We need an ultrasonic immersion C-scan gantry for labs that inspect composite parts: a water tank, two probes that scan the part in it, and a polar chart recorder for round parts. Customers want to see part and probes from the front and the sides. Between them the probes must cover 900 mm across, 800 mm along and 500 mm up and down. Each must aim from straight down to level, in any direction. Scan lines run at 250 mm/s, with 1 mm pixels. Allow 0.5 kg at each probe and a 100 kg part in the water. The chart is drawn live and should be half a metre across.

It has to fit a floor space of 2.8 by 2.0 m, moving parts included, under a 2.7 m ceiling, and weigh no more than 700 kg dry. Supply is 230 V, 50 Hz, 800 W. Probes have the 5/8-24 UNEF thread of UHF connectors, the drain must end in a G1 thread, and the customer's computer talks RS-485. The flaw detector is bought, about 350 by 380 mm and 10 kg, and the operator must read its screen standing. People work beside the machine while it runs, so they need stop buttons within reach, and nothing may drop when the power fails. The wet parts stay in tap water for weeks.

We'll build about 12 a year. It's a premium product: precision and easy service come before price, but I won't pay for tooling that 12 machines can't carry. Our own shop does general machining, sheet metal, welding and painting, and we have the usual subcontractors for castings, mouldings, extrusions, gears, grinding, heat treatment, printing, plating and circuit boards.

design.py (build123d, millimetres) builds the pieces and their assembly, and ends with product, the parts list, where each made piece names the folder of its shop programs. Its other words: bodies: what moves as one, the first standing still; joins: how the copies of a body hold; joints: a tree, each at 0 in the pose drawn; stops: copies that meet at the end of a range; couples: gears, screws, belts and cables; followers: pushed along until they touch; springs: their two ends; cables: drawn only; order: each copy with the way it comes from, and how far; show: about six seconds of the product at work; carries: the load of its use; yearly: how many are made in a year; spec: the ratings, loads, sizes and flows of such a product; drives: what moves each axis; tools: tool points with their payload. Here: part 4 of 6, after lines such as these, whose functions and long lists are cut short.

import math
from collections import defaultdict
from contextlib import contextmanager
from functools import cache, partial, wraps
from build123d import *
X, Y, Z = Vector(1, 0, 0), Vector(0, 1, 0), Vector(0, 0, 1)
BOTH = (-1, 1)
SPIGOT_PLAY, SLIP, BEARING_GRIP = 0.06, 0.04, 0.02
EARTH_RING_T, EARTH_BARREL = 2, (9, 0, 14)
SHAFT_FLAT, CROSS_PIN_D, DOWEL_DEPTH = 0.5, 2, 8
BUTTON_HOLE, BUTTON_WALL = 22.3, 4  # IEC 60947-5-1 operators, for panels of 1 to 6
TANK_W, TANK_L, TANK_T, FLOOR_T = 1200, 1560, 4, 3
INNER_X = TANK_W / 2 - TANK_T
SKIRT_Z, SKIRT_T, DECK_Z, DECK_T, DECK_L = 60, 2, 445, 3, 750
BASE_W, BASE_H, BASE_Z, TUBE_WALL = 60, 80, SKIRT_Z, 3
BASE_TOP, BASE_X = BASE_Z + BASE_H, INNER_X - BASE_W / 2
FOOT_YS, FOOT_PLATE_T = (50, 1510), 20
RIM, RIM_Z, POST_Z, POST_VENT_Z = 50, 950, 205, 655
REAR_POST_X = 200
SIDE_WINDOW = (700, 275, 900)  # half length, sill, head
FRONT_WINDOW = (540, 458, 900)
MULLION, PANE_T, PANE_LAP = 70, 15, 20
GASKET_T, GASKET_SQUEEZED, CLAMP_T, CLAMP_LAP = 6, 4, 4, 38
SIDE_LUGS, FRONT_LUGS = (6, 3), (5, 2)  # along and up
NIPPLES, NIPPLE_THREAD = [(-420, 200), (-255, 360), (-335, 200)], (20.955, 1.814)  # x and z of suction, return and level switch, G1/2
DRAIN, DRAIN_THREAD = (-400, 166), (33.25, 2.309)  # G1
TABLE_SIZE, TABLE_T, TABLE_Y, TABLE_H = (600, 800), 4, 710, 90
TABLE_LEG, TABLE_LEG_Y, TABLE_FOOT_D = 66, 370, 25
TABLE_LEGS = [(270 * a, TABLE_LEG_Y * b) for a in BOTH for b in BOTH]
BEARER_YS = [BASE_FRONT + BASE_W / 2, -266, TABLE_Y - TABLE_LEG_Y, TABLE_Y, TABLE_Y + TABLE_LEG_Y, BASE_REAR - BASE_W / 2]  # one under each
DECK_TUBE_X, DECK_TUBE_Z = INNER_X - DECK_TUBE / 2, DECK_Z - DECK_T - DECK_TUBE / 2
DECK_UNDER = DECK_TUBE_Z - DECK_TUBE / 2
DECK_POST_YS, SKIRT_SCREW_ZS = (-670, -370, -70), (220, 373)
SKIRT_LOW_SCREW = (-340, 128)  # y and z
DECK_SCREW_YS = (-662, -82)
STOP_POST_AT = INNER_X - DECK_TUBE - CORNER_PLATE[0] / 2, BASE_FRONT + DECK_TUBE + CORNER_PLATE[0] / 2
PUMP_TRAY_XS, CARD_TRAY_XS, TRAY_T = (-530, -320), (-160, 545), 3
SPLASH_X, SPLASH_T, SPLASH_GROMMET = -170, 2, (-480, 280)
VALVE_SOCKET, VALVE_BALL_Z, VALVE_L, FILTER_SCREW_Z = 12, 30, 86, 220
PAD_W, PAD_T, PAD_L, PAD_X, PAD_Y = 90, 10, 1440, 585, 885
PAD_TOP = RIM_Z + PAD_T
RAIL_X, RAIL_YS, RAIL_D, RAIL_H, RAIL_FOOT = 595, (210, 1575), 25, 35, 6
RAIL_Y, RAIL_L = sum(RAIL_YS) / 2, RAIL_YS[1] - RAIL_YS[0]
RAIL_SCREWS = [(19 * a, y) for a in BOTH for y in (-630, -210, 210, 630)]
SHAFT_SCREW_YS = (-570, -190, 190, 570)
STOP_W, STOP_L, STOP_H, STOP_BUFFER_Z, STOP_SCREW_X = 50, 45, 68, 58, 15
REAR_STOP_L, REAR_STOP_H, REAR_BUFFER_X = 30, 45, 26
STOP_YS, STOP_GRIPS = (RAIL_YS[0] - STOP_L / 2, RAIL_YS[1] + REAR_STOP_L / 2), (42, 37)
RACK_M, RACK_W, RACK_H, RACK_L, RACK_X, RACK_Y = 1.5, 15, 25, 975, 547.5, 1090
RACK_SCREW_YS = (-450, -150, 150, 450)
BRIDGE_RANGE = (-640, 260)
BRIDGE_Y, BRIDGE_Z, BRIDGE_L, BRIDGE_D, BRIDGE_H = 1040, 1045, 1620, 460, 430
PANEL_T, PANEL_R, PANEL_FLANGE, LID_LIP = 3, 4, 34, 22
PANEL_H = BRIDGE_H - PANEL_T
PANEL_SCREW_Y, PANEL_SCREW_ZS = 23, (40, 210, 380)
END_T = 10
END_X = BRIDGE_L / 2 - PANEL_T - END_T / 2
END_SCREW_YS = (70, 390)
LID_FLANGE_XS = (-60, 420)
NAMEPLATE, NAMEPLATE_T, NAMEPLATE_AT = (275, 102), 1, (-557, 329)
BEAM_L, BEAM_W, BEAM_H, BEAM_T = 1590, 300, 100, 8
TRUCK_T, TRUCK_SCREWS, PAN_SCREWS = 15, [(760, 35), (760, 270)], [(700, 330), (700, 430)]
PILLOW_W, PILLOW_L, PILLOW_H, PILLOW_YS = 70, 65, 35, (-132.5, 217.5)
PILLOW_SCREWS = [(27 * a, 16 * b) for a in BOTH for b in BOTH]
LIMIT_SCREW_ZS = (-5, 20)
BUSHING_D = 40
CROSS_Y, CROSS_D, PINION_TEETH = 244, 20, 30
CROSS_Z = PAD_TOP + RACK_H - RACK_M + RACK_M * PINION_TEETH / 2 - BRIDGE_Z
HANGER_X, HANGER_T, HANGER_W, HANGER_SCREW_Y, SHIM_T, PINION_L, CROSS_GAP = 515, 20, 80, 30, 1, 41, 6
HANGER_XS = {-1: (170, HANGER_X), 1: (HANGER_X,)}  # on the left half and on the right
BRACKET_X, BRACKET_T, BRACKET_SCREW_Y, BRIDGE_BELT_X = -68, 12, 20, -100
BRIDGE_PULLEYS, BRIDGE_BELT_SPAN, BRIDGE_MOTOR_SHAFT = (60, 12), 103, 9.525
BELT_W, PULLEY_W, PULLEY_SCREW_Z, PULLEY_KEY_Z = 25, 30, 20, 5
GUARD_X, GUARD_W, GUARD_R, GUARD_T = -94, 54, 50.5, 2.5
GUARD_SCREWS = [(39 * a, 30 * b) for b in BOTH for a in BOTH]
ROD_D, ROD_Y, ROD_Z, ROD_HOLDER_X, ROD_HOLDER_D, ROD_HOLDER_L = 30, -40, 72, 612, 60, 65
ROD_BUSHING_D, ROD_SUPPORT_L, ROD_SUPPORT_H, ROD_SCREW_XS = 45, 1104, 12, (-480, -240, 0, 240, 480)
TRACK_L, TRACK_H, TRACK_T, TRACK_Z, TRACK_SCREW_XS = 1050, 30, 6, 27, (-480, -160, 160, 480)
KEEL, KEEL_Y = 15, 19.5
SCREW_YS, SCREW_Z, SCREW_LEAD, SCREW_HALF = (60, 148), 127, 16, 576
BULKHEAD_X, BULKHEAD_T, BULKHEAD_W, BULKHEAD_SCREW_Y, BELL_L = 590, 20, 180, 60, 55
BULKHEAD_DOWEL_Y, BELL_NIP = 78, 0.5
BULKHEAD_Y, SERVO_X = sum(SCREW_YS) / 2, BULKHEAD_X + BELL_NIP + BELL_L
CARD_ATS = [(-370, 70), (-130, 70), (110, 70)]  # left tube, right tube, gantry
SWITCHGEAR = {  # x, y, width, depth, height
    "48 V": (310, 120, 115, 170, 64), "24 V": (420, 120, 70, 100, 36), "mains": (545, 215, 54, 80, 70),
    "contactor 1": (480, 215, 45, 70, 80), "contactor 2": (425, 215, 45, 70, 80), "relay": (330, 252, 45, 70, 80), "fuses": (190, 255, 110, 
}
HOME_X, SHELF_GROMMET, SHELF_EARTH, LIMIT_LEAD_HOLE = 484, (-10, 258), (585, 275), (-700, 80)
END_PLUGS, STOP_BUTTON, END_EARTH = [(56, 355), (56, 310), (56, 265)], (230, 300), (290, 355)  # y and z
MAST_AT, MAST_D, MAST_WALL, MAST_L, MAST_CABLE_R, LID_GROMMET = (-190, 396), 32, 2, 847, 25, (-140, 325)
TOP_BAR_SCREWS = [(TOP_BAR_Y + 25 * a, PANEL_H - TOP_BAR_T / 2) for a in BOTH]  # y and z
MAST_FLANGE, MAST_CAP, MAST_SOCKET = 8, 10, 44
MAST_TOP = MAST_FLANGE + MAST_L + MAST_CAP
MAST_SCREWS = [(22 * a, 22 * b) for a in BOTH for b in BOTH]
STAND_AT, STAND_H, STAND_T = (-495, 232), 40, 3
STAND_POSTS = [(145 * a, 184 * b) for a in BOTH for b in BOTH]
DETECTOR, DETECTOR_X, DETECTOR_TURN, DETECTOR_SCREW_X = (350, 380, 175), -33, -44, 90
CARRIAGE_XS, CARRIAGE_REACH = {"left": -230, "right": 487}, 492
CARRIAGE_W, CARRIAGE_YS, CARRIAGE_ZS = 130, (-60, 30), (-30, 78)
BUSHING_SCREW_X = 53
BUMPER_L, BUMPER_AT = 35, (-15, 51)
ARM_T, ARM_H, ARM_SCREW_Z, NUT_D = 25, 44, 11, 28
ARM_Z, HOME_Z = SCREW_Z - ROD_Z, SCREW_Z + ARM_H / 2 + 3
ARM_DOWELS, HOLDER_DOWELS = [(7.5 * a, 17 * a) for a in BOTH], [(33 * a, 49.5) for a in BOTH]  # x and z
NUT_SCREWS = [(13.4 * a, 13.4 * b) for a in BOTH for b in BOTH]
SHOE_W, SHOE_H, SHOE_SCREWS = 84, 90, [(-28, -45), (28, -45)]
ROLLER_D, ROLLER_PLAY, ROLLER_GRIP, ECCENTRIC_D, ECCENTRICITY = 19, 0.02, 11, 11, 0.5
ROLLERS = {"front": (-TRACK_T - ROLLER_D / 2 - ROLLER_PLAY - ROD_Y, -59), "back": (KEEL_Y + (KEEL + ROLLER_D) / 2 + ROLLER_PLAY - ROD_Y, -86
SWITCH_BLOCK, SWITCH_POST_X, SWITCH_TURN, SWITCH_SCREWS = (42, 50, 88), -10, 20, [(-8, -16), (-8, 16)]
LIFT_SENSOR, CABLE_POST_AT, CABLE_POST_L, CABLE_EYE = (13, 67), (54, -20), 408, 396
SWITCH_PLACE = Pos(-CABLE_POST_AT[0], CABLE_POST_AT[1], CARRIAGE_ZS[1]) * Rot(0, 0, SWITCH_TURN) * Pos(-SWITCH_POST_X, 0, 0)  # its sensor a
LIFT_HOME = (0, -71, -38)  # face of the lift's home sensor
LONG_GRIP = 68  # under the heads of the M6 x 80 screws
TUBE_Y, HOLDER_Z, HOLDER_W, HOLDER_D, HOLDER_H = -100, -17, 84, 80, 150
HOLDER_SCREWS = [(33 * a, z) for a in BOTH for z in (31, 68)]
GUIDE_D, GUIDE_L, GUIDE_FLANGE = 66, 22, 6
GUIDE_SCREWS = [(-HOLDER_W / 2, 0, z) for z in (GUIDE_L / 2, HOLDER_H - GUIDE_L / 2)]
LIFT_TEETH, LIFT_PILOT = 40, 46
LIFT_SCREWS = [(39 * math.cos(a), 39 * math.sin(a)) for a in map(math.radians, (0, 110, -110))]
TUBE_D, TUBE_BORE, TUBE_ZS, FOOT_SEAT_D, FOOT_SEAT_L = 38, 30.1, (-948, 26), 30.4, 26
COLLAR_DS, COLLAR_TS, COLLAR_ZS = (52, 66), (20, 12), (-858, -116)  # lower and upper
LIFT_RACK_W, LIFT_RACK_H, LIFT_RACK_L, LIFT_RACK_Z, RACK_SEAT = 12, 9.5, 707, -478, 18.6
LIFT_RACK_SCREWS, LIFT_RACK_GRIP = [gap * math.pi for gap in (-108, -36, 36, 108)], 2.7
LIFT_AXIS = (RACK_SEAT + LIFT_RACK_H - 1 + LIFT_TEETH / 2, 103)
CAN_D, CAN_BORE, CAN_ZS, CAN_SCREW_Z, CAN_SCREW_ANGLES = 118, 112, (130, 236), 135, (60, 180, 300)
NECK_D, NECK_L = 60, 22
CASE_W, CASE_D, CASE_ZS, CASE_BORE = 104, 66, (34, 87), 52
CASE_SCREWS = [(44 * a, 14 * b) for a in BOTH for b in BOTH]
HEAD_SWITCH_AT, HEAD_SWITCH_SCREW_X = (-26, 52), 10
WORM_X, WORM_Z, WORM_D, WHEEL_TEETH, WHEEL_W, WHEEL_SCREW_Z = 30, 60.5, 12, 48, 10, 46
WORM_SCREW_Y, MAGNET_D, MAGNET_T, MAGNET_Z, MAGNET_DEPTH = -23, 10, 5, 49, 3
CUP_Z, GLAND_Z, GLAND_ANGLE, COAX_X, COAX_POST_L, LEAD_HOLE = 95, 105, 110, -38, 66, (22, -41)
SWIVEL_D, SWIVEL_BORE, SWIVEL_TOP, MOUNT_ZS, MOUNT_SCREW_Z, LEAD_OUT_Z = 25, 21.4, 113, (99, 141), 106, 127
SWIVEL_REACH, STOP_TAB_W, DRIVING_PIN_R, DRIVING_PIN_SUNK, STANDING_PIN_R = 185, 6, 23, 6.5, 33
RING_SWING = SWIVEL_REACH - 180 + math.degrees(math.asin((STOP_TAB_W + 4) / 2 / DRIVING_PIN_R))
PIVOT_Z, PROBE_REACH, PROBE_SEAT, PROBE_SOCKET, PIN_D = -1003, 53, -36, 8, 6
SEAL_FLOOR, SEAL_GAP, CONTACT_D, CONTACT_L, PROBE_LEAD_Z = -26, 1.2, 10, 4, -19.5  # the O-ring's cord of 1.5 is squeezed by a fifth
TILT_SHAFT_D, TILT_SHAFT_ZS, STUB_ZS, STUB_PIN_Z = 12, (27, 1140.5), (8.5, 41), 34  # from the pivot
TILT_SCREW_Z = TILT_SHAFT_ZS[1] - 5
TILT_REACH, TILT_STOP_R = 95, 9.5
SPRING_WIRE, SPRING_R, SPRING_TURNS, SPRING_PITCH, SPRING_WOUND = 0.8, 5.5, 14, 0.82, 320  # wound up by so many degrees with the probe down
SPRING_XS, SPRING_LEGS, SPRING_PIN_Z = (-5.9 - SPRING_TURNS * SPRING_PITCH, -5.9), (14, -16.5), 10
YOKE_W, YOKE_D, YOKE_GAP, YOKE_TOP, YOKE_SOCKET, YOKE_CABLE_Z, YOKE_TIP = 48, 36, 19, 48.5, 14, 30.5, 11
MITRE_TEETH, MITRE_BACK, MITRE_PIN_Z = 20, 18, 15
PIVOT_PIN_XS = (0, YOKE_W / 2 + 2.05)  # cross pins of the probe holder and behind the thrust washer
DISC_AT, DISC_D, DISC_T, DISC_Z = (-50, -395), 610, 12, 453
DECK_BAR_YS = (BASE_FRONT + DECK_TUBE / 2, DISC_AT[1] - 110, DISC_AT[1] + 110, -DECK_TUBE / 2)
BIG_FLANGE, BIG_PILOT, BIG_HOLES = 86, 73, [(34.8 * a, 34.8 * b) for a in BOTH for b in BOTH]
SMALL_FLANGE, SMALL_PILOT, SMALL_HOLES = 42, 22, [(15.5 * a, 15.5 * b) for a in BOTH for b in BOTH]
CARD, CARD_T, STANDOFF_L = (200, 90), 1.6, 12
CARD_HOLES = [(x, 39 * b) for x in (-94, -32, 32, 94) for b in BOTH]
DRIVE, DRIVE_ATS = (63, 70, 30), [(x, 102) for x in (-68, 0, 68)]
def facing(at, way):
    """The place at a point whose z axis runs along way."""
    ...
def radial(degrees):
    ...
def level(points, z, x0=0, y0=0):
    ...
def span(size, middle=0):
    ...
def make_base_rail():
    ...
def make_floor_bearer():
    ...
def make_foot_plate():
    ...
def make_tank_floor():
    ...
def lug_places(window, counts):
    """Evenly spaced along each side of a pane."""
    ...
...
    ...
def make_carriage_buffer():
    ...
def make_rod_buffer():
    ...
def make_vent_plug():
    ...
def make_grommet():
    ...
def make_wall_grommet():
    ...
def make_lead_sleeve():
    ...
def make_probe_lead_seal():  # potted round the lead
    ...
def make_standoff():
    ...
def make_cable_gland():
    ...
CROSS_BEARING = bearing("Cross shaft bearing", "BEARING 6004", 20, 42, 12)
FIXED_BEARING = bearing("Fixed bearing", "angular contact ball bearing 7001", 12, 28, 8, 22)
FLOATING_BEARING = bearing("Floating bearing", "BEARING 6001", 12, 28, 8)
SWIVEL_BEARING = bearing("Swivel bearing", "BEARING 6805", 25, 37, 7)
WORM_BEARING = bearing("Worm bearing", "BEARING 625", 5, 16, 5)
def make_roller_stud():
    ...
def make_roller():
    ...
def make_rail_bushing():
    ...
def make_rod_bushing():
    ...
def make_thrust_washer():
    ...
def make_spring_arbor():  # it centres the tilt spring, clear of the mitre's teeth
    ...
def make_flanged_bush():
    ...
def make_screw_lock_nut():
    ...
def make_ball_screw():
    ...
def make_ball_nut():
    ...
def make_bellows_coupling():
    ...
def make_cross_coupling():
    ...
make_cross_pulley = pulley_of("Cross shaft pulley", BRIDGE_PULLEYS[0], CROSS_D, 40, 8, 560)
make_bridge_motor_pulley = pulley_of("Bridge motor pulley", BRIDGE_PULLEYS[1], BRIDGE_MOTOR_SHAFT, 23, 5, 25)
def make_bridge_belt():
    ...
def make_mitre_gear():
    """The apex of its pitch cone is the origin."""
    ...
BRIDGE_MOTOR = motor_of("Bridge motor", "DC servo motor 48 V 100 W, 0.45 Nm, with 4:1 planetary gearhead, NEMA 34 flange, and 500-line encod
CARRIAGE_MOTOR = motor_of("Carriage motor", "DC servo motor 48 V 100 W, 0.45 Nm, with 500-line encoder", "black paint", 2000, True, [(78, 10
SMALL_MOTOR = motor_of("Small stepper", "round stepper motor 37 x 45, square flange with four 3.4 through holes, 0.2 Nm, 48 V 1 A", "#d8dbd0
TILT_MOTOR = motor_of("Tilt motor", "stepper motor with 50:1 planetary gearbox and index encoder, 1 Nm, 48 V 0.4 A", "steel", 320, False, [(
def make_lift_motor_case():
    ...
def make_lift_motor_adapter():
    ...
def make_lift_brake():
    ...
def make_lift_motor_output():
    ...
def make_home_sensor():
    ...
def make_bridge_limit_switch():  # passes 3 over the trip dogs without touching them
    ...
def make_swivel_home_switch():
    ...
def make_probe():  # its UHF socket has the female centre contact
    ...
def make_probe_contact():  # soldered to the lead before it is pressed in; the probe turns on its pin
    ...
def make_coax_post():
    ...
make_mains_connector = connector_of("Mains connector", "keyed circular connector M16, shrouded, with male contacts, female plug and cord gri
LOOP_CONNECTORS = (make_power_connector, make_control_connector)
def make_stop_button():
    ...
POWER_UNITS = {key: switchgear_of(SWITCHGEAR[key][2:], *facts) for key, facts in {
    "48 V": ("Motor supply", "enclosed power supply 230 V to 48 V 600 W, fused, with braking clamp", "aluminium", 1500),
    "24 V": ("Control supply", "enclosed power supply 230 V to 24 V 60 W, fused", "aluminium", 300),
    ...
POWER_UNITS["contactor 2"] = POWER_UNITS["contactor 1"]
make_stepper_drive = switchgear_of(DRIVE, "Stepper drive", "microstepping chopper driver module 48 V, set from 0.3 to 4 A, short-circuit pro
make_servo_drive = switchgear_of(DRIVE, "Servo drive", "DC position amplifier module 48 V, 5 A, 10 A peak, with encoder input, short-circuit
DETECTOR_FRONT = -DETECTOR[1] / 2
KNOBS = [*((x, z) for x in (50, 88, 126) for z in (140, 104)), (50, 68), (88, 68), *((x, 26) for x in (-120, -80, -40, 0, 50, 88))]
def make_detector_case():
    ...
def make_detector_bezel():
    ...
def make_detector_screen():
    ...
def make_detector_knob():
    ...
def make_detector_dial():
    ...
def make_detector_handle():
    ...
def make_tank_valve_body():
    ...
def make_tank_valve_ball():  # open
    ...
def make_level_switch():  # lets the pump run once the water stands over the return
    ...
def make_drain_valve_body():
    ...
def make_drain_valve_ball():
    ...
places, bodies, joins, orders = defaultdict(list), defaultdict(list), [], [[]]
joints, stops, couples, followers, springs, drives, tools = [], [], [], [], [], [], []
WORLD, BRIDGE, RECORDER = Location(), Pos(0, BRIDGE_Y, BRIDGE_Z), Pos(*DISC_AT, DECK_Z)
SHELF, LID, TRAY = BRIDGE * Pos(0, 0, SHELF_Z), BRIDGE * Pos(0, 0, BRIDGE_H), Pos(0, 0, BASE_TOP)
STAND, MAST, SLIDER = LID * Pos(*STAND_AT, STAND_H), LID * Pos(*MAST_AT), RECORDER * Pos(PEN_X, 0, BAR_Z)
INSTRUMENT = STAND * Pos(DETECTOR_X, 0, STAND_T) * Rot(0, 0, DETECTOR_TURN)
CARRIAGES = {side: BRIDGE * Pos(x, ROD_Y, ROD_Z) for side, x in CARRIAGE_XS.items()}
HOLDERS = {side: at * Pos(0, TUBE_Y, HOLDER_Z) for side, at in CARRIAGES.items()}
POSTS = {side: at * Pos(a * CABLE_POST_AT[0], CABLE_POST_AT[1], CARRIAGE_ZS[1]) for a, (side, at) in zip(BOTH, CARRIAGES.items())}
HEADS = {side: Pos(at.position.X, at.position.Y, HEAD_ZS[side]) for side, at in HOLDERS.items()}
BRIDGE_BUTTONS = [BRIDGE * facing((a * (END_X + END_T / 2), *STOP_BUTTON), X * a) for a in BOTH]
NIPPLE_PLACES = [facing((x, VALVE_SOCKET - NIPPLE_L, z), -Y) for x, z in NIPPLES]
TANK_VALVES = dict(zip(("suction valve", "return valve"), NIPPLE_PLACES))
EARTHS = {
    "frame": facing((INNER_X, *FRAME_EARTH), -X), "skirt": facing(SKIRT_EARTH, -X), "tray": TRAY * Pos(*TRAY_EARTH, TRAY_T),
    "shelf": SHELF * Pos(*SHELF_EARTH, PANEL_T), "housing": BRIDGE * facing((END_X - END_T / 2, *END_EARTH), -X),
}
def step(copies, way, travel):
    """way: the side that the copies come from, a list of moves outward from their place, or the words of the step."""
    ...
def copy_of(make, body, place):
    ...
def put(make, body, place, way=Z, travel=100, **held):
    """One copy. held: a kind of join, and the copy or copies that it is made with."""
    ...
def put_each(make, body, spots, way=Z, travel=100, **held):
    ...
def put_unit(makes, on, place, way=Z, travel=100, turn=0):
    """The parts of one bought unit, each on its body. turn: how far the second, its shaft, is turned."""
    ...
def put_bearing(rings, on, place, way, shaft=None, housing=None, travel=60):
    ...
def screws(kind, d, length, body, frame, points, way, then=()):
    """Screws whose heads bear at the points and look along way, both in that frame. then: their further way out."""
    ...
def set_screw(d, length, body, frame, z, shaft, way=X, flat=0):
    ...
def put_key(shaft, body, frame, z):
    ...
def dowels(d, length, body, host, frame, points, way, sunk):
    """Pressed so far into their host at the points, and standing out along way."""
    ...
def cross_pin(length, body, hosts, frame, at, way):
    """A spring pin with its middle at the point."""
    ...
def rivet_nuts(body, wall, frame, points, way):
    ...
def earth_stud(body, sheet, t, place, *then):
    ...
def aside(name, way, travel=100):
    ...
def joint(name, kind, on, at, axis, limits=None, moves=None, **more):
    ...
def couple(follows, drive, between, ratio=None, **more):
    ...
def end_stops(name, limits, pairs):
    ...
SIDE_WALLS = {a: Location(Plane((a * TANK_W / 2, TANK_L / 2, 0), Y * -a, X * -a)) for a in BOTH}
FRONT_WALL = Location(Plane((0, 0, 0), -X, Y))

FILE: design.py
def weld_lugs(wall, place, window, counts):
    put_each(make_window_lug, "frame", [place * Pos(0, 0, TANK_T) * at for at in lug_places(window, counts)], Plane(place).z_dir, weld=wall)


def weld_frame():
    """MIG welds on the base and deck frame, TIG on the tank, 309L filler where they meet.

    The window lugs are held by their clamp frames, and welded on the sides away from the panes.
    """
    on, base_z, rim_z = "frame", BASE_Z + BASE_H / 2, RIM_Z - RIM / 2
    rails = {-1: put(make_base_rail, on, Pos(-BASE_X, 0, base_z))}
    bearers = put_each(make_floor_bearer, on, [Pos(0, y, base_z) for y in BEARER_YS], weld=rails[-1])
    rails[1] = put(make_base_rail, on, Pos(BASE_X, 0, base_z), X, weld=bearers)
    for a in BOTH:
        put_each(make_foot_plate, on, [Pos(a * BASE_X, y, BASE_Z) for y in FOOT_YS], -Z, weld=rails[a])
    floor = put(make_tank_floor, on, Pos(0, TANK_L / 2, BASE_TOP), weld=bearers[2:5])
    put_each(make_table_locator, on, [Pos(at) for at in level(TABLE_LEGS[::3], BASE_TOP + FLOOR_T, 0, TABLE_Y)], weld=floor)
    front = put(make_front_wall, on, FRONT_WALL, -Y, weld=floor)
    rear = put(make_rear_wall, on, Location(Plane((0, TANK_L, 0), X, -Y)), Y, weld=floor)
    put_each(make_hose_nipple, on, [facing((x, 0, z), -Y) for x, z in NIPPLES], -Y, weld=front)
    put(make_drain_nipple, on, facing((DRAIN[0], TANK_L, DRAIN[1]), Y), Y, weld=rear)
    weld_lugs(front, FRONT_WALL, FRONT_WINDOW, FRONT_LUGS)
    ends = [put(make_rim_end, on, Pos(0, -RIM / 2, rim_z), weld=front), put(make_rim_end, on, Pos(0, TANK_L + RIM / 2, rim_z) * Rot(0, 0, 180), weld=rear)]
    deck_rails = []
    for a, make_pad in zip(BOTH, (make_left_rail_pad, make_rail_pad)):
        wall = put(make_side_wall, on, SIDE_WALLS[a], X * a, weld=[floor, front, rear, rails[a]])
        weld_lugs(wall, SIDE_WALLS[a], SIDE_WINDOW, SIDE_LUGS)
        rim = put(make_rim_side, on, Pos(a * (TANK_W + RIM) / 2, TANK_L / 2, rim_z) * Rot(0, 0, 90 * a), weld=[wall, *ends])
        put(make_middle_post, on, Pos(a * (TANK_W + RIM) / 2, TANK_L / 2, POST_Z) * Rot(0, 0, 90 * a), X * a, weld=[wall, rim])
        put(make_pad, on, Pos(a * PAD_X, PAD_Y, RIM_Z + PAD_T / 2), weld=rim)
        posts = put_each(make_deck_post, on, [Pos(a * DECK_TUBE_X, y, BASE_TOP) * Rot(0, 0, 90 - 90 * a) for y in DECK_POST_YS], weld=rails[a])
        deck_rails.append(put(make_deck_rail, on, Pos(a * DECK_TUBE_X, 0, DECK_TUBE_Z), X * a, weld=[*posts, front]))
    put_each(make_trip_dog, on, [Pos(-RAIL_X - 45, BRIDGE_Y + PILLOW_YS[0] + end, RIM_Z) for end in BRIDGE_RANGE], weld="Rim side-1")
    for a in BOTH:
        put(make_middle_post, on, Pos(a * REAR_POST_X, TANK_L + RIM / 2, POST_Z) * Rot(0, 0, 180), Y, weld=[rear, ends[1]])
    splash = put(make_splash_wall, on, WORLD, weld=bearers[:2])
    bars = [put(make_deck_bar, on, Pos(0, y, DECK_TUBE_Z), weld=deck_rails) for y in DECK_BAR_YS]
    joins.append([bars[-1], front, "weld"])  # it stiffens the sill against the water
    for a, deck_rail in zip(BOTH, deck_rails):
        put(make_corner_plate, on, Pos(a * STOP_POST_AT[0], STOP_POST_AT[1], DECK_Z - DECK_T), weld=[deck_rail, bars[0]])
    put(make_bearing_plate, on, Pos(*DISC_AT, DECK_UNDER), -Z, weld=bars[1:3])
    put(make_plug_panel, on, Pos(INNER_X, 0, 0), X, weld=[rails[1], deck_rails[1]])
    put(make_wall_grommet, on, facing((SPLASH_X, *SPLASH_GROMMET), X), X, snap=splash)  # this and the rivet nuts after painting
    for k, a in enumerate(BOTH):
        rivet_nuts(on, rails[a], WORLD, [(a * INNER_X, *SKIRT_LOW_SCREW)], X * a)
        rivet_nuts(on, deck_rails[k], WORLD, [(a * DECK_TUBE_X, y, DECK_Z - DECK_T) for y in DECK_SCREW_YS], Z)
        rivet_nuts(on, bearers[k], TRAY, level((tray_screws(PUMP_TRAY_XS) + tray_screws(CARD_TRAY_XS))[k::2], 0), Z)
        for n, post_y in enumerate(DECK_POST_YS, k * len(DECK_POST_YS) + 1):
            if points := [(a * INNER_X, y, z) for y, z in skirt_screws(a) if y == post_y]:
                rivet_nuts(on, f"Deck post-{n}", WORLD, points, X * a)


def fit_tank():
    on, feet = "frame", [Pos(a * BASE_X, y, 0) for a in BOTH for y in FOOT_YS]
    for k, at in enumerate(feet, 1):
        with aside(f"foot {k}", -Z):
            put(make_levelling_foot, on, at)
            put(make_foot_nut, on, at * Pos(0, 0, BASE_Z - FOOT_PLATE_T - 10))
    front = (FRONT_WINDOW, FRONT_LUGS, make_front_gasket, make_front_pane, make_front_clamp_frame)
    side = (SIDE_WINDOW, SIDE_LUGS, make_side_gasket, make_side_pane, make_side_clamp_frame)
    windows = (("Front wall-1", FRONT_WALL, front, 30), ("Side wall-1", SIDE_WALLS[-1], side, 100), ("Side wall-2", SIDE_WALLS[1], side, 100))
    for wall, place, (window, counts, make_gasket, make_pane, make_frame), clear in windows:
        depths = (TANK_T, TANK_T + GASKET_SQUEEZED, TANK_T + GASKET_SQUEEZED + PANE_T)
        layers = [(place * Pos(0, 0, depth), [Plane(place).z_dir * (clear - depth), Z * 800]) for depth in depths]
        seal = put(make_gasket, on, *layers[0], glue=wall)  # bedded in sealant on both faces
        put(make_pane, on, *layers[1], glue=seal)
        put(make_frame, on, *layers[2])
        screws("Button", 6, 12, on, place, [at.position + Z * (depths[2] + CLAMP_T) for at in lug_places(window, counts)], Z, layers[0][1])
    for k, post in enumerate(places["Middle post"], 1):
        vent = post * facing((0, -RIM / 2, POST_VENT_Z - POST_Z), -Y)
        put(make_vent_plug, on, vent, Plane(vent).z_dir, snap=f"Middle post-{k}")
    valve = facing((DRAIN[0], TANK_L + 24, DRAIN[1]), Y)
    pair = put_unit((make_drain_valve_body, make_drain_valve_ball), (on, "drain valve"), valve, Y)
    joint("drain valve", "hinge", on, valve * Pos(0, 0, 40), -X, (0, 90), holds_by=pair)
    for name, place in TANK_VALVES.items():  # all pipe threads go in with sealant
        pair = put_unit((make_tank_valve_body, make_tank_valve_ball), (on, name), place * Rot(0, 0, 180), -Y)
        joint(name, "hinge", on, place * Pos(0, 0, VALVE_BALL_Z), X, (0, 90), holds_by=pair)
    put(make_level_switch, on, NIPPLE_PLACES[2], -Y)
    table = Pos(0, TABLE_Y, BASE_TOP + FLOOR_T + TABLE_H)
    with aside("work table", Z, 900):
        put_each(make_table_foot, on, [table * Pos(*at, -TABLE_H) for at in TABLE_LEGS], rests="Tank floor-1")
        put_each(make_table_nut, on, [table * facing((*at, -TABLE_LEG), -Z) for at in TABLE_LEGS])
        put_each(make_table_leg, on, [table * Pos(*at) for at in TABLE_LEGS])
        put(make_work_table, on, table)
        screws("Button", 8, 16, on, table, level(TABLE_LEGS, TABLE_T), Z)


def fit_rails():
    """With the tank full the right rail is set straight; the left one is tightened screw by screw as the bridge is run over it."""
    on, pairs = "frame", {}
    for a, side in zip(BOTH, CARRIAGE_XS):
        rail, rack = Pos(a * RAIL_X, RAIL_Y, PAD_TOP), Pos(a * RACK_X, RACK_Y, PAD_TOP)
        with aside(f"{side} rail", Z):
            put(make_rail_support, on, rail)
            put(make_rail_shaft, on, rail * Pos(0, 0, RAIL_H))
            screws("Cap", 6, 25, on, rail, [(0, y, 7) for y in SHAFT_SCREW_YS], -Z)
        screws("Cap", 6, 12, on, rail, level(RAIL_SCREWS, RAIL_FOOT), Z)
        put(make_bridge_rack, on, rack)
        screws("Cap", 6, 20, on, rack, [(0, y, -PAD_T) for y in RACK_SCREW_YS], -Z, [X * -50 * a, Z * 200])
        kinds = ((make_end_stop, 0, STOP_BUFFER_Z, 50), (make_rear_stop, REAR_BUFFER_X, RAIL_H, 45))
        for k, (b, end) in enumerate(zip(BOTH, ("front", "rear"))):
            pillow = Pos(a * RAIL_X, BRIDGE_Y + PILLOW_YS[k], PAD_TOP + RAIL_H)
            with aside(f"{side} {end} pillow block", Y * b, 800):
                housing = put(make_pillow_block, "bridge", pillow)
                put(make_rail_bushing, "bridge", pillow * facing((0, 0, 0), -Y), -Y)
                set_screw(6, 12, "bridge", pillow, 0, BUSHING_D)
                dowels(6, 16, "bridge", housing, pillow, [(0, 0, PILLOW_H)], Z, DOWEL_DEPTH)
            make_stop, x, z, length = kinds[k]
            stop = Pos(a * RAIL_X, STOP_YS[k], PAD_TOP) * Rot(0, 0, 180 * (a * x < 0))
            with aside(f"{side} {end} end stop", Z):
                put(make_stop, on, stop)
                pairs[b] = [housing, put(make_rail_buffer, on, facing((a * (RAIL_X + x), RAIL_YS[k], PAD_TOP + z), Y * -b), Y * -b)]
            screws("Cap", 6, length, on, stop, [(c * STOP_SCREW_X, 0, STOP_GRIPS[k]) for c in BOTH], Z)
    joint("bridge", "slide", on, Pos(RAIL_X, BRIDGE_Y, PAD_TOP + RAIL_H), Y, BRIDGE_RANGE)
    end_stops("bridge", BRIDGE_RANGE, pairs.values())


def fit_bridge_drive():
    on, turning, axis, shaft_d = "bridge", "cross shaft", BRIDGE * Pos(0, CROSS_Y, CROSS_Z), CROSS_D - SLIP
    pitch_r, motor_axis, halves = RACK_M * PINION_TEETH / 2, axis * Pos(0, 0, BRIDGE_BELT_SPAN), []
    tooth = (-Z).rotate(Axis.X, math.degrees((RACK_Y - axis.position.Y) / pitch_r) % (360 / PINION_TEETH))
    put(make_motor_bracket, on, motor_axis * Pos(BRACKET_X, 0, 0))
    screws("Cap", 6, 20, on, BRIDGE, level(bracket_screws(), 0), -Z)
    for a, side in zip(BOTH, CARRIAGE_XS):
        with aside(f"{side} cross shaft", -Z if a < 0 else [X * 35, Z * -100]):
            halves.append(put(make_cross_shaft, turning, axis * Location(Plane((0, 0, 0), tooth, X * a))))
            for k, x in enumerate(HANGER_XS[a], 1):
                hanger = axis * Pos(a * x, 0, 0) * Rot(0, 0, 90 - 90 * a)
                with aside(f"{side} hanger {k}", X * a, 500):
                    housing = put(make_hanger, on, hanger)
                    inner, _ = put_bearing(CROSS_BEARING, (turning, on), hanger * facing((0, 0, 0), -X), X * a, housing=housing)
                    put(make_hanger_shim, on, hanger * Pos(-HANGER_T / 2, 0, -CROSS_Z - SHIM_T))
                joins.append([inner, halves[-1], "glue"])  # retaining compound
            gear = axis * Location(Plane((a * (HANGER_X + PINION_L), 0, 0), tooth, X * -a))
            put_key(CROSS_D, turning, gear, PINION_L / 2)
            pinion = put(make_bridge_pinion, turning, gear, X * a)
            set_screw(8, 8, turning, gear, 28, shaft_d, Y)
            if a < 0:
                wheel = axis * Location(Plane((BRIDGE_BELT_X, 0, 0), tooth, X))
                put_key(CROSS_D, turning, wheel, PULLEY_KEY_Z)
                big = put(make_cross_pulley, turning, wheel, X, 200)
                set_screw(8, 10, turning, wheel, PULLEY_SCREW_Z, shaft_d, Y)
            else:
                put(make_cross_coupling, turning, axis * facing((0, 0, 0), X), -X, clamp=halves)  # slides aside for the belt, and sets the bridge square
    screws("Cap", 6, 20, on, BRIDGE, level(hanger_screws(), BEAM_T), Z)
    face, wheel = motor_axis * facing((BRACKET_X, 0, 0), X), motor_axis * facing((BRIDGE_BELT_X, 0, 0), X)
    with aside("bridge motor", X):
        motor = put_unit(BRIDGE_MOTOR, (on, "bridge rotor"), face)
        small = put(make_bridge_motor_pulley, "bridge rotor", wheel, -X)
        set_screw(5, 6, "bridge rotor", wheel, PULLEY_SCREW_Z, BRIDGE_MOTOR_SHAFT, flat=SHAFT_FLAT)
    screws("Cap", 5, 30, on, face, level(BIG_HOLES, 10), Z)
    put_each(make_small_nut, on, [face * facing(at, -Z) for at in level(BIG_HOLES, -BRACKET_T)], -X, 40)
    band = put(make_bridge_belt, on, axis * Location(Plane((BRIDGE_BELT_X, 0, 0), Z, X)), {"in_place": "wound"})  # endless, and slipped over the pulleys
    for a in BOTH:
        put(make_belt_guard, on, axis * Pos(GUARD_X, 0, 0) * Rot(0, 0, 90 + 90 * a), Y * a)
        put(make_pinion_guard, on, axis * Pos(a * HANGER_X, 0, 0) * Rot(0, 0, 90 - 90 * a), -Z)
    screws("Button", 5, 10, on, BRIDGE, level(GUARD_SCREWS, -GUARD_T, GUARD_X, CROSS_Y) + level(hood_screws(), -GUARD_T), -Z)
    joint(turning, "hinge", on, axis, X)
    joint("bridge rotor", "hinge", on, face, X)
    couple(turning, "bridge", [pinion, "Bridge rack-2"], -math.degrees(1 / pitch_r))
    couple("bridge rotor", turning, [small, big], belt=band)
    drives.append({"joint": "bridge", "by": motor, "rated": 300, "peak": 400, "speed": 250})  # 0.45 Nm x 4 x 5 on a radius of 22.5


def fit_carriages():
    on, reach = "bridge", CARRIAGE_REACH
    apart = CARRIAGE_W + BUMPER_L
    limits = {"left": [end - CARRIAGE_XS["left"] for end in (-reach, reach - apart)], "right": [end - CARRIAGE_XS["right"] for end in (apart - reach, reach)]}
    with aside("guide rod", -Y, 300):
        put(make_guide_rod, on, BRIDGE * Pos(0, ROD_Y, ROD_Z))
        put(make_rod_support, on, BRIDGE * Pos(0, 0, ROD_Z), Y)
        for a, (side, at) in zip(BOTH, CARRIAGES.items()):
            body, (front, rear) = f"{side} carriage", CARRIAGE_YS
            with aside(body, X * a, 600):
                saddle = put(make_carriage, body, at)
                for b in BOTH:
                    put(make_rod_bushing, body, at * Location(Plane((b * CARRIAGE_W / 4, 0, 0), Z, X)), X * b)
                    set_screw(6, 12, body, at * Pos(b * BUSHING_SCREW_X, 0, 0), 0, ROD_BUSHING_D, -Y)
                dowels(4, 10, body, saddle, at, [(x, rear, ARM_Z + z) for x, z in ARM_DOWELS], Y, 5)
                dowels(6, 16, body, saddle, at, [(x, front, z) for x, z in HOLDER_DOWELS], -Y, DOWEL_DEPTH)
                put(make_drive_arm, body, at * Pos(0, rear, ARM_Z), Y)
                screws("Cap", 6, 80, body, at, [(0, rear - LONG_GRIP, ARM_Z + b * ARM_SCREW_Z) for b in BOTH], -Y)
                put(make_tube_holder, body, HOLDERS[side], -Y)
                screws("Cap", 6, 80, body, at, [(x, front + LONG_GRIP, z) for x, z in HOLDER_SCREWS], Y)
                for z, way in ((HOLDER_H, Z), (0, -Z)):
                    put(make_guide_bush, body, HOLDERS[side] * facing((0, 0, z), way), way)
                screws("Button", 5, 20, body, HOLDERS[side], GUIDE_SCREWS, -X)
                if a > 0:  # one between the carriages is enough; on the left it would pass close over the rod holder
                    put(make_carriage_buffer, body, at * facing((-CARRIAGE_W / 2, *BUMPER_AT), -X), -X)
                switch, back = at * SWITCH_PLACE, radial(90 + SWITCH_TURN)
                with aside(f"{side} switch block", Z):
                    put(make_switch_block, body, switch)
                    put(make_home_sensor, body, switch * facing((LIFT_SENSOR[0], -59, LIFT_SENSOR[1]), Y), back)  # lower limit of the lift: it sees the upper collar
                    put(make_sensor_nut, body, switch * facing((LIFT_SENSOR[0], -SWITCH_BLOCK[1] / 2, LIFT_SENSOR[1]), -Y), -back)
                screws("Cap", 6, 80, body, switch, level(SWITCH_SCREWS, LONG_GRIP), Z)
                put(make_post_stud, body, POSTS[side] * Pos(0, 0, 13))
                put(make_cable_post, body, POSTS[side])
            put(make_rod_buffer, on, BRIDGE * facing((a * (reach + CARRIAGE_W / 2), ROD_Y, ROD_Z), X * a), X * a, press="Guide rod-1")
            put(make_rod_holder, on, BRIDGE * facing((a * ROD_HOLDER_X, 0, ROD_Z), -Y), X * a)
    put_each(make_rod_washer, on, [BRIDGE * facing((a * ROD_HOLDER_X, 3 - ROD_HOLDER_L, ROD_Z), -Y) for a in BOTH], -Y)
    screws("Cap", 8, 75, on, BRIDGE, [(a * ROD_HOLDER_X, 1 - ROD_HOLDER_L, ROD_Z) for a in BOTH], -Y)
    screws("Cap", 6, 45, on, BRIDGE, [(x, PANEL_T + BEAM_T, ROD_Z) for x in ROD_SCREW_XS], Y)
    spindles = {}
    for a, (side, at), y in zip(BOTH, CARRIAGES.items(), SCREW_YS):
        body, other = f"{side} carriage", "right" if side == "left" else "left"
        joint(body, "slide", on, at, X, limits[side], after={f"{other} carriage": limits[other][a < 0]})
        with aside(f"{side} roller shoe", -Z):
            put(make_roller_shoe, body, at)
            for (name, spot), track in zip(ROLLERS.items(), ("Track-1", "Keel-1")):
                roller, centre = f"{side} {name} roller", at * Pos(0, *spot)
                _, tyre = put_unit((make_roller_stud, make_roller), (body, roller), centre)
                put(make_roller_washer, body, centre * facing((0, 0, -ROLLER_GRIP), -Z), -Z)
                put(make_roller_nut, body, centre * facing((0, 0, -ROLLER_GRIP - 1.6), -Z), -Z)  # the eccentrics set the tube plumb and take out the play
                joint(roller, "hinge", body, centre, Z)
                couple(roller, body, [tyre, track], friction=True)
            put(make_home_sensor, body, at * facing(LIFT_HOME, Y), -Y)  # the lift homes upward, on its lower collar, before any other axis moves
            put(make_sensor_nut, body, at * facing((0, CARRIAGE_YS[0], LIFT_HOME[2]), -Y), -Y)
        screws("Cap", 6, 80, body, at, level(SHOE_SCREWS, CARRIAGE_ZS[0] - LONG_GRIP), -Z)
        turning, flange = f"{side} ball screw", BRIDGE * facing((CARRIAGE_XS[side] + a * ARM_T / 2, y, SCREW_Z), X * a)
        pair = [copy_of(make_ball_screw, turning, BRIDGE * facing((0, y, SCREW_Z), X)), copy_of(make_ball_nut, body, flange)]
        step(pair, X * a, 1500)
        screws("Cap", 5, 20, body, flange, level(NUT_SCREWS, 10), Z)  # tightened once the carriage has been run up to the fixed bearings
        joint(turning, "hinge", on, flange, X)
        couple(turning, body, pair, -360 / SCREW_LEAD, unit=True)
        spindles[side] = pair[0]
    end_stops("left carriage", limits["left"], [["Carriage-1", "Rod buffer-1"], ["Carriage-1", "Carriage buffer-1"]])
    end_stops("right carriage", limits["right"], [["Carriage buffer-1", "Carriage-1"], ["Carriage-2", "Rod buffer-2"]])
    walls = {}
    for a in BOTH:
        walls[a] = put(make_bulkhead, on, BRIDGE * Pos(a * BULKHEAD_X, BULKHEAD_Y, SCREW_Z) * Rot(0, 0, 90 - 90 * a), [X * 70 * a, Y * 40, Z * 450])
        dowels(6, 32, on, walls[a], BRIDGE, [(a * x, y, -TRUCK_T) for x, y in bulkhead_dowels()], -Z, 32)
        screws("Cap", 6, 35, on, BRIDGE, [(a * x, y, -TRUCK_T) for x, y in truck_holes()[1]], -Z)
    for (side, spindle), y in zip(spindles.items(), SCREW_YS):
        turning, axis, lifted = f"{side} ball screw", BRIDGE * facing((0, y, SCREW_Z), X), [Z * 150, Y * 60, Z * 250]
        put_bearing(FLOATING_BEARING, (turning, on), axis * Pos(0, 0, -SCREW_HALF - 10), -X, spindle)
        for z in (0, 8):
            put_bearing(FIXED_BEARING, (turning, on), axis * Pos(0, 0, SCREW_HALF + z), X)
        put(make_screw_lock_nut, turning, axis * Pos(0, 0, SCREW_HALF + 16), X, 50)
        put(make_motor_bell, on, axis * Pos(0, 0, BULKHEAD_X + BELL_NIP), [X * 40, *lifted])
        coupling = put(make_bellows_coupling, turning, axis * Pos(0, 0, BULKHEAD_X + 30), [X * 60, *lifted], clamp=spindle)
        face = axis * Pos(0, 0, SERVO_X)
        motor = put_unit(CARRIAGE_MOTOR, (on, turning), face, [X * 30, *lifted])
        joins.append([coupling, motor[1], "clamp"])
        for b, pair in zip(BOTH, (BIG_HOLES[:2], BIG_HOLES[2:])):
            screws("Cap", 5, 75, on, face, level(pair, 10), Z, [Y * 9 * b, *lifted])
        drives.append({"joint": f"{side} carriage", "by": motor, "rated": 150, "peak": 300, "speed": 300})  # 0.45 Nm on a lead of 16


def fit_bridge():
    on = "bridge"
    with aside("bridge", Z, 800):
        put(make_beam, on, BRIDGE)
        fit_bridge_drive()
        put_each(make_truck, on, [BRIDGE * Pos(0, 0, -TRUCK_T / 2) * Rot(0, 90 - 90 * a, 0) for a in BOTH], -Z)
        screws("Cap", 6, 20, on, BRIDGE, [(a * x, y, BEAM_T) for a in BOTH for x, y in TRUCK_SCREWS], Z)
        put(make_cable_gland, on, BRIDGE * Pos(*LIMIT_LEAD_HOLE, BEAM_T))
        put(make_keel, on, BRIDGE * Pos(0, KEEL_Y, 0), -Z)
        screws("Cap", 6, 20, on, BRIDGE, [(x, KEEL_Y, BEAM_T) for x in TRACK_SCREW_XS], Z)
        panel = put(make_front_panel, on, BRIDGE, -Y)
        rivet_nuts(on, panel, BRIDGE, [(x, PANEL_SCREW_Y, PANEL_H) for x in LID_FLANGE_XS], Z)
        put(make_nameplate, on, BRIDGE * facing((NAMEPLATE_AT[0], 0, NAMEPLATE_AT[1]), -Y), -Y, glue=panel)
        put(make_track, on, BRIDGE * Pos(0, 0, TRACK_Z), -Y)
        screws("Cap", 5, 16, on, BRIDGE, [(x, PANEL_T + BEAM_T, TRACK_Z + 8) for x in TRACK_SCREW_XS], Y)
        fit_carriages()
        put(make_floor_pan, on, BRIDGE)
        screws("Button", 5, 12, on, BRIDGE, [(a * x, y, PANEL_T) for a in BOTH for x, y in PAN_SCREWS], Z)
        for a, plate in zip(BOTH, (make_left_end_plate, make_right_end_plate)):
            put(plate, on, BRIDGE * Pos(a * END_X, 0, 0), Z, 450)
            screws("Cap", 5, 25, on, BRIDGE, [(a * END_X, y, -TRUCK_T) for y in END_SCREW_YS], -Z)
            screws("Button", 5, 12, on, BRIDGE, [(a * BRIDGE_L / 2, PANEL_SCREW_Y, z) for z in PANEL_SCREW_ZS], X * a)
        put(make_top_bar, on, BRIDGE)
        for a in BOTH:
            screws("Button", 6, 20, on, BRIDGE, [(a * (END_X + END_T / 2), *at) for at in TOP_BAR_SCREWS], X * a)
        for number, side in enumerate(CARRIAGE_XS, 1):
            fit_search_tube(side, number)
    for y, z, kind, length in zip(PILLOW_YS, (0, BEAM_T), ("Button", "Cap"), (25, 35)):
        screws(kind, 6, length, on, BRIDGE, [at for a in BOTH for at in level(PILLOW_SCREWS, z, a * RAIL_X, y)], Z)

def fit_head(side):
    tube, swivel, worm_body, shaft_body, head = f"{side} tube", f"{side} swivel", f"{side} worm", f"{side} tilt shaft", HEADS[side]
    ring_body, pivot = f"{side} stop ring", head * Pos(0, 0, PIVOT_Z)
    flange = put(make_head_flange, tube, head)
    for way in (X, Y):
        set_screw(6, 10, tube, head, NECK_L / 2, TUBE_D, way)
    lower, _ = put_bearing(SWIVEL_BEARING, (swivel, tube), head * Pos(0, 0, CASE_ZS[0] - 5), Z, housing=flange)
    case = put(make_worm_case, tube, head)
    face, spindle = head * facing((WORM_X, -CASE_D / 2, WORM_Z), -Y), head * Location(Plane((WORM_X, 0, WORM_Z), -X, Y))
    with aside(f"{side} swivel motor", -Y):
        motor = put_unit(SMALL_MOTOR, (tube, worm_body), face, turn=180)
        worm = put(make_worm, worm_body, spindle, Y)
        set_screw(3, 4, worm_body, spindle, WORM_SCREW_Y, 5, flat=SHAFT_FLAT)
    screws("Cap", 3, 10, tube, face, level(SMALL_HOLES, 4), Z)
    rings = put_bearing(WORM_BEARING, (worm_body, tube), spindle * Pos(0, 0, 14), Y)
    joins.extend([*pair, "glue"] for pair in zip(rings, (worm, case)))  # retaining compound
    with aside(f"{side} worm wheel", {"from": Z, "travel": 60, "lead": math.pi * WHEEL_TEETH * WORM_D, "at": head.position}):
        wheel = put(make_worm_wheel, swivel, head * Pos(0, 0, WORM_Z))
        put(make_home_magnet, swivel, head * facing((0, MAGNET_DEPTH - 19, MAGNET_Z), -Y), -Y, glue=wheel)
    switch = head * facing((HEAD_SWITCH_AT[0], -CASE_D / 2, HEAD_SWITCH_AT[1]), -Y)
    put(make_swivel_home_switch, tube, switch, -Y)
    screws("Cap", 3, 10, tube, switch, [(a * HEAD_SWITCH_SCREW_X, 0, 4) for a in BOTH], Z)
    with aside(f"{side} can base", Z):
        base = put(make_can_base, tube, head)
        upper, _ = put_bearing(SWIVEL_BEARING, (swivel, tube), head * Pos(0, 0, CASE_ZS[1] - 2), -Z, housing=base)
        put(make_cable_gland, tube, head * facing(radial(GLAND_ANGLE) * CAN_D / 2 + Z * GLAND_Z, radial(GLAND_ANGLE)), radial(GLAND_ANGLE))
        put_each(make_lead_sleeve, tube, [head * facing((a * LEAD_HOLE[0], LEAD_HOLE[1], CASE_ZS[1]), -Z) for a in BOTH], -Z, glue=base)
        standing = dowels(4, 10, tube, base, head, standing_pins(), Z, 7)
    screws("Cap", 5, 70, tube, head, level(CASE_SCREWS, CUP_Z), Z)
    tab = put(make_stop_ring, ring_body, head * Pos(0, 0, CUP_Z))
    with aside(f"{side} swivel tube", Z, 1200):
        mount = put(make_tilt_mount, swivel, head)
        driving = dowels(4, 10, swivel, mount, head, [(-DRIVING_PIN_R, 0, MOUNT_ZS[0])], -Z, DRIVING_PIN_SUNK)
        put(make_swivel_tube, swivel, head, -Z, glue=[lower, upper])  # weak retaining compound
        set_screw(5, 12, swivel, head, MOUNT_SCREW_Z, SWIVEL_D, Y, SHAFT_FLAT)
        with aside(f"{side} tilt motor", Z, 1200):
            shaft = put(make_tilt_shaft, shaft_body, pivot)
            stub = put(make_tilt_stub, shaft_body, pivot, -Z)
            cross_pin(12, shaft_body, [shaft, stub], pivot, Z * STUB_PIN_Z, -Y)
            tilt_motor = put_unit(TILT_MOTOR, (swivel, shaft_body), head * Pos(0, 0, MOUNT_ZS[1]))
            set_screw(4, 4, shaft_body, pivot, TILT_SCREW_Z, PIN_D, flat=SHAFT_FLAT)  # set again through the mount, once the mitres mesh
        screws("Cap", 3, 10, swivel, head, level(SMALL_HOLES, MOUNT_ZS[1] + 4), Z)
    set_screw(5, 6, swivel, head, WHEEL_SCREW_Z, SWIVEL_D, Y, SHAFT_FLAT)
    joint(swivel, "hinge", tube, head, Z, span(2 * SWIVEL_REACH))  # homes against a stop at low current, then back to the magnet
    joint(ring_body, "hinge", tube, head * Pos(0, 0, CUP_Z), Z, span(2 * RING_SWING))
    followers.append({"joint": ring_body, "between": [tab, *driving], "pushed": True})
    end_stops(ring_body, span(2 * RING_SWING), [[tab, pin] for pin in standing])
    joint(worm_body, "hinge", tube, spindle, Y)
    joint(shaft_body, "hinge", swivel, head, Z)
    couple(worm_body, swivel, [worm, wheel], -WHEEL_TEETH)
    drives.append({"joint": swivel, "by": motor, "rated": 1, "peak": 1.9, "speed": 20})  # 0.2 Nm x 48 at 30 % stalls at 2.9
    drives.append({"joint": f"{side} tilt", "by": tilt_motor, "rated": 0.5, "peak": 0.9, "speed": 20})


def fit_wrist(side, number):
    swivel, tilt, shaft_body, pivot = f"{side} swivel", f"{side} tilt", f"{side} tilt shaft", HEADS[side] * Pos(0, 0, PIVOT_Z)
    with aside(f"{side} yoke", -Z):
        yoke = put(make_yoke, swivel, pivot)
        for way in (Z, X, -X):
            put(make_flanged_bush, swivel, pivot * facing(way * YOKE_GAP, -way), [way * -10, Y * -40], press=yoke)
        put(make_lead_sleeve, swivel, pivot * facing((-YOKE_W / 2, 0, YOKE_CABLE_Z), -X), -X, glue=yoke)
        pins = {a: dowels(3, 10, swivel, yoke, pivot, points, X * a, 10.5) for a, points in cheek_pins().items()}
    set_screw(4, 5, swivel, pivot, YOKE_TOP - 6, SWIVEL_D, -X, SHAFT_FLAT)
    driver = put(make_mitre_gear, shaft_body, pivot * Rot(0, 0, -90), -Z, 50)
    cross_pin(12, shaft_body, [driver, f"Tilt stub-{number}"], pivot, Z * MITRE_PIN_Z, -Y)
    driven = put(make_mitre_gear, tilt, pivot * Location(Plane((0, 0, 0), finger_way(), X)), -Z, 50)
    coil, arbor = copy_of(make_tilt_spring, swivel, pivot), copy_of(make_spring_arbor, tilt, pivot * facing(X * (SPRING_XS[1] + SPRING_WIRE / 2), -X))
    step([coil, arbor], -Z, 50)
    tips = [pivot.position + Vector(x, -SPRING_R, z) for x, z in zip(SPRING_XS, SPRING_LEGS)]
    springs.append({"copy": coil, "from": [swivel, tips[0]], "to": [tilt, tips[1]]})
    with aside(f"{side} probe holder", -Z, 50):
        holder = put(make_probe_holder, tilt, pivot)
        put(make_probe_contact, tilt, pivot, -Z, 30, press=holder)
        put(make_probe_lead_seal, tilt, pivot * facing((-10, 0, PROBE_LEAD_Z), -X), -X, glue=holder)
    axle = put(make_pivot_pin, tilt, pivot, X)
    cross_pin(10, tilt, [holder, axle], pivot, X * PIVOT_PIN_XS[0], -Y)
    finger = cross_pin(18, tilt, [driven, axle], pivot, X * MITRE_PIN_Z + finger_way() * 2.5, finger_way())
    put(make_thrust_washer, tilt, pivot * facing((YOKE_W / 2 + 0.05, 0, 0), X), X)
    cross_pin(10, tilt, axle, pivot, X * PIVOT_PIN_XS[1], -Y)
    put(make_probe_o_ring, tilt, pivot * Pos(0, 0, SEAL_FLOOR - SEAL_GAP / 2), -Z, 30)
    put(make_probe, tilt, pivot, -Z, 30)
    joint(tilt, "hinge", swivel, pivot, X, span(2 * TILT_REACH))  # homes against a stop, then back to the encoder's first index
    end_stops(tilt, span(2 * TILT_REACH), [[finger, pin] for pin in pins[1]])
    couple(shaft_body, tilt, [driver, driven], -1)
    tools.append({"on": holder, "at": pivot.position - Z * PROBE_REACH, "payload_kg": 0.5})


def fit_search_tube(side, number):
    carriage, tube, turning, lift, head, holder = f"{side} carriage", f"{side} tube", f"{side} lift pinion", f"{side} lift", HEADS[side], HOLDERS[side]
    foot = holder.position.Z - head.position.Z
    limits = (foot + HOLDER_H + GUIDE_FLANGE - COLLAR_ZS[1], foot - GUIDE_FLANGE - COLLAR_TS[0] - COLLAR_ZS[0])
    joint(lift, "slide", carriage, holder, Z, limits, moves=tube)
    with aside(f"{side} search tube", Z, 800):
        outer = put(make_search_tube, tube, head)
        put(make_foot_bush, tube, head * Pos(0, 0, TUBE_ZS[0]), -Z, press=outer)
        seat_place = head * facing((RACK_SEAT, 0, LIFT_RACK_Z), X)
        rack = put(make_lift_rack, tube, seat_place, X)
        screws("Cap", 3, 6, tube, seat_place, [(0, y, LIFT_RACK_GRIP) for y in LIFT_RACK_SCREWS], Z)
        upper = put(make_stop_collar, tube, head * Pos(0, 0, COLLAR_ZS[1]), Z, 200)
        set_screw(6, 12, tube, head, COLLAR_ZS[1] + COLLAR_TS[1] / 2, TUBE_D, Y)
        fit_head(side)
    lower = put(make_home_collar, tube, head * Pos(0, 0, COLLAR_ZS[0]), -Z, 150)
    set_screw(6, 6, tube, head, COLLAR_ZS[0] + COLLAR_TS[0] / 2, TUBE_D, Y)
    put_each(make_guide_plunger, carriage, [holder * facing((0, -TUBE_D / 2, z), -Y) for _, _, z in GUIDE_SCREWS], -Y, 40)
    x, z = LIFT_AXIS
    turn = 180 - math.degrees((LIFT_RACK_Z - foot - z) / (LIFT_TEETH / 2)) % (360 / LIFT_TEETH)
    face, gear = holder * facing((x, -HOLDER_D / 2, z), -Y), holder * facing((x, LIFT_RACK_W / 2, z), -Y) * Rot(0, 0, turn)
    with aside(f"{side} lift motor", -Y):
        motor = put_unit((make_lift_motor_case, make_lift_motor_output, make_lift_motor_adapter, make_lift_brake), (carriage, turning, carriage, carriage), face, turn=turn)
        put_key(12, turning, gear, 13)
        pinion = put(make_lift_pinion, turning, gear, Y)
        set_screw(6, 8, turning, gear, 19, 12, Y)
    screws("Cap", 5, 16, carriage, face, level(LIFT_SCREWS, 8), Z)
    joint(turning, "hinge", carriage, gear, Y)
    couple(turning, lift, [pinion, rack], math.degrees(2 / LIFT_TEETH))
    end_stops(lift, limits, [[upper, f"Guide bush-{2 * number - 1}"], [lower, f"Guide bush-{2 * number}"]])
    drives.append({"joint": lift, "by": motor[:2], "rated": 240, "peak": 380, "speed": 50, "brake": True})  # 0.3 Nm x 32 on a radius of 20
    fit_wrist(side, number)
    with aside(f"{side} can", Z, 150):
        can = put(make_can, tube, head)
        put(make_can_lid, tube, head * Pos(0, 0, CAN_ZS[1]), glue=can)
        put(make_coax_post, tube, head * Pos(COAX_X, 0, CAN_ZS[1] + 4))
    for way in map(radial, CAN_SCREW_ANGLES):
        screws("Button", 3, 8, tube, head, [way * CAN_D / 2 + Z * CAN_SCREW_Z], way)


def fit_card(on, sheet, at, units):
    put_each(make_standoff, on, [at * Pos(*spot) for spot in CARD_HOLES], -Z, press=sheet)
    card = at * Pos(0, 0, STANDOFF_L)
    put(make_drive_card, on, card)
    screws("Button", 3, 8, on, card, level(CARD_HOLES, CARD_T), Z)
    for unit, spot in zip(units, DRIVE_ATS):
        put(unit, on, at * Pos(*spot, PANEL_T))
    screws("Cap", 4, 10, on, at, level(drive_screws(len(units)), 0), -Z)


def fit_connector(make, on, place, wall, *then):
    way = Plane(place).z_dir
    put(make, on, place, way, 40)
    put(make_connector_nut, on, place * Pos(0, 0, -wall - 4), [way * -60, *then])


def fit_button(make, on, place, wall):
    way = Plane(place).z_dir
    put(make, on, place, way)
    put(make_button_nut, on, place * Pos(0, 0, -wall - 6), -way)


def fit_electronics():
    on, outer = "bridge", END_X + END_T / 2
    with aside("shelf", Y, 500):
        shelf = put(make_shelf, on, SHELF)
        for at, unit in zip(CARD_ATS, (make_stepper_drive, make_stepper_drive, make_servo_drive)):
            fit_card(on, shelf, SHELF * Pos(*at), (unit, unit, unit))
        for key, unit in POWER_UNITS.items():
            put(unit, on, SHELF * Pos(*SWITCHGEAR[key][:2], PANEL_T))
        screws("Cap", 4, 10, on, SHELF, level(switchgear_screws(), 0), -Z)
        earth_stud(on, shelf, PANEL_T, EARTHS["shelf"])
        put(make_grommet, on, SHELF * Pos(*SHELF_GROMMET), snap=shelf)
        put_each(make_home_sensor, on, [BRIDGE * Pos(a * HOME_X, BULKHEAD_Y, HOME_Z) for a in BOTH])
        for z, way in ((PANEL_T, Z), (0, -Z)):
            put_each(make_sensor_nut, on, [SHELF * facing((a * HOME_X, BULKHEAD_Y, z), way) for a in BOTH], way)
    screws("Button", 5, 10, on, SHELF, [(a * x, y, PANEL_T) for a in BOTH for x, y in truck_holes()[1]], Z)
    for make, at in zip((make_mains_connector, *LOOP_CONNECTORS), END_PLUGS):
        fit_connector(make, on, BRIDGE * facing((outer, *at), X), END_T, Z * 250)
    put(make_earth_terminal, on, EARTHS["housing"], -X)
    screws("Cap", 5, 10, on, EARTHS["housing"], [(0, 0, EARTH_RING_T)], Z)
    for place in BRIDGE_BUTTONS:
        fit_button(make_stop_button, on, place, BUTTON_WALL)
    switch = Pos(-RAIL_X - PILLOW_W / 2, BRIDGE_Y + PILLOW_YS[0], PAD_TOP + RAIL_H)
    put(make_bridge_limit_switch, on, switch, -X)
    screws("Button", 4, 30, on, switch, [(-24, 0, z) for z in LIMIT_SCREW_ZS], -X)


def fit_lid():
    on = "bridge"
    with aside("lid", Z):
        lid = put(make_bridge_lid, on, LID * Pos(0, 0, -PANEL_T))
        put(make_grommet, on, LID * Pos(*LID_GROMMET, -PANEL_T), snap=lid)
        put_each(make_stand_post, on, [STAND * Pos(*at, -STAND_H) for at in STAND_POSTS])
        screws("Button", 5, 10, on, STAND, level(STAND_POSTS, -STAND_H - PANEL_T), -Z)
    with aside("rear panel", Y):
        panel = put(make_rear_panel, on, BRIDGE * Pos(0, BRIDGE_D, 0) * Rot(0, 0, 180))
        rivet_nuts(on, panel, BRIDGE, [(x, BRIDGE_D - PANEL_SCREW_Y, PANEL_H) for x in LID_FLANGE_XS], Z)
    for a in BOTH:
        screws("Button", 5, 12, on, BRIDGE, [(a * BRIDGE_L / 2, BRIDGE_D - PANEL_SCREW_Y, z) for z in PANEL_SCREW_ZS], X * a)
    screws("Button", 5, 12, on, LID, level(lid_screws(), 0), Z)
    put(make_mast_foot, on, MAST)
    screws("Cap", 5, 20, on, MAST, level(MAST_SCREWS, MAST_FLANGE), Z)
    put(make_mast, on, MAST * Pos(0, 0, MAST_FLANGE))
    set_screw(6, 6, on, MAST, 40, MAST_D, Y)
    put(make_mast_head, on, MAST * Pos(0, 0, MAST_FLANGE + MAST_L))
    set_screw(6, 12, on, MAST, MAST_L - 12, MAST_D, Y)
    put(make_post_stud, on, MAST * Pos(0, 0, MAST_TOP + 15))
    put(make_mast_tip, on, MAST * Pos(0, 0, MAST_TOP))
    with aside("flaw detector", Z):
        front = INSTRUMENT * facing((0, DETECTOR_FRONT + 15, 0), -Y)
        unit = [(make_detector_case, INSTRUMENT), (make_detector_bezel, front), (make_detector_screen, front * Pos(-42, 102)), (make_detector_dial, front * Pos(132, 52))]
        unit += [(make_detector_knob, front * Pos(*at)) for at in KNOBS] + [(make_detector_knob, front * Pos(x, DETECTOR[2] + 18, -40)) for x in (-125, -50, -25, 70, 110)]
        unit += [(make_detector_handle, INSTRUMENT * Pos(0, -135, 95) * Rot(-20, 0, 0))]
        step([copy_of(make, on, place) for make, place in unit], Z, 100)
        put(make_detector_tray, on, STAND, -Z)
        screws("Button", 5, 10, on, STAND, detector_screws(), -Z)
    screws("Button", 5, 10, on, STAND, level(STAND_POSTS, STAND_T), Z)
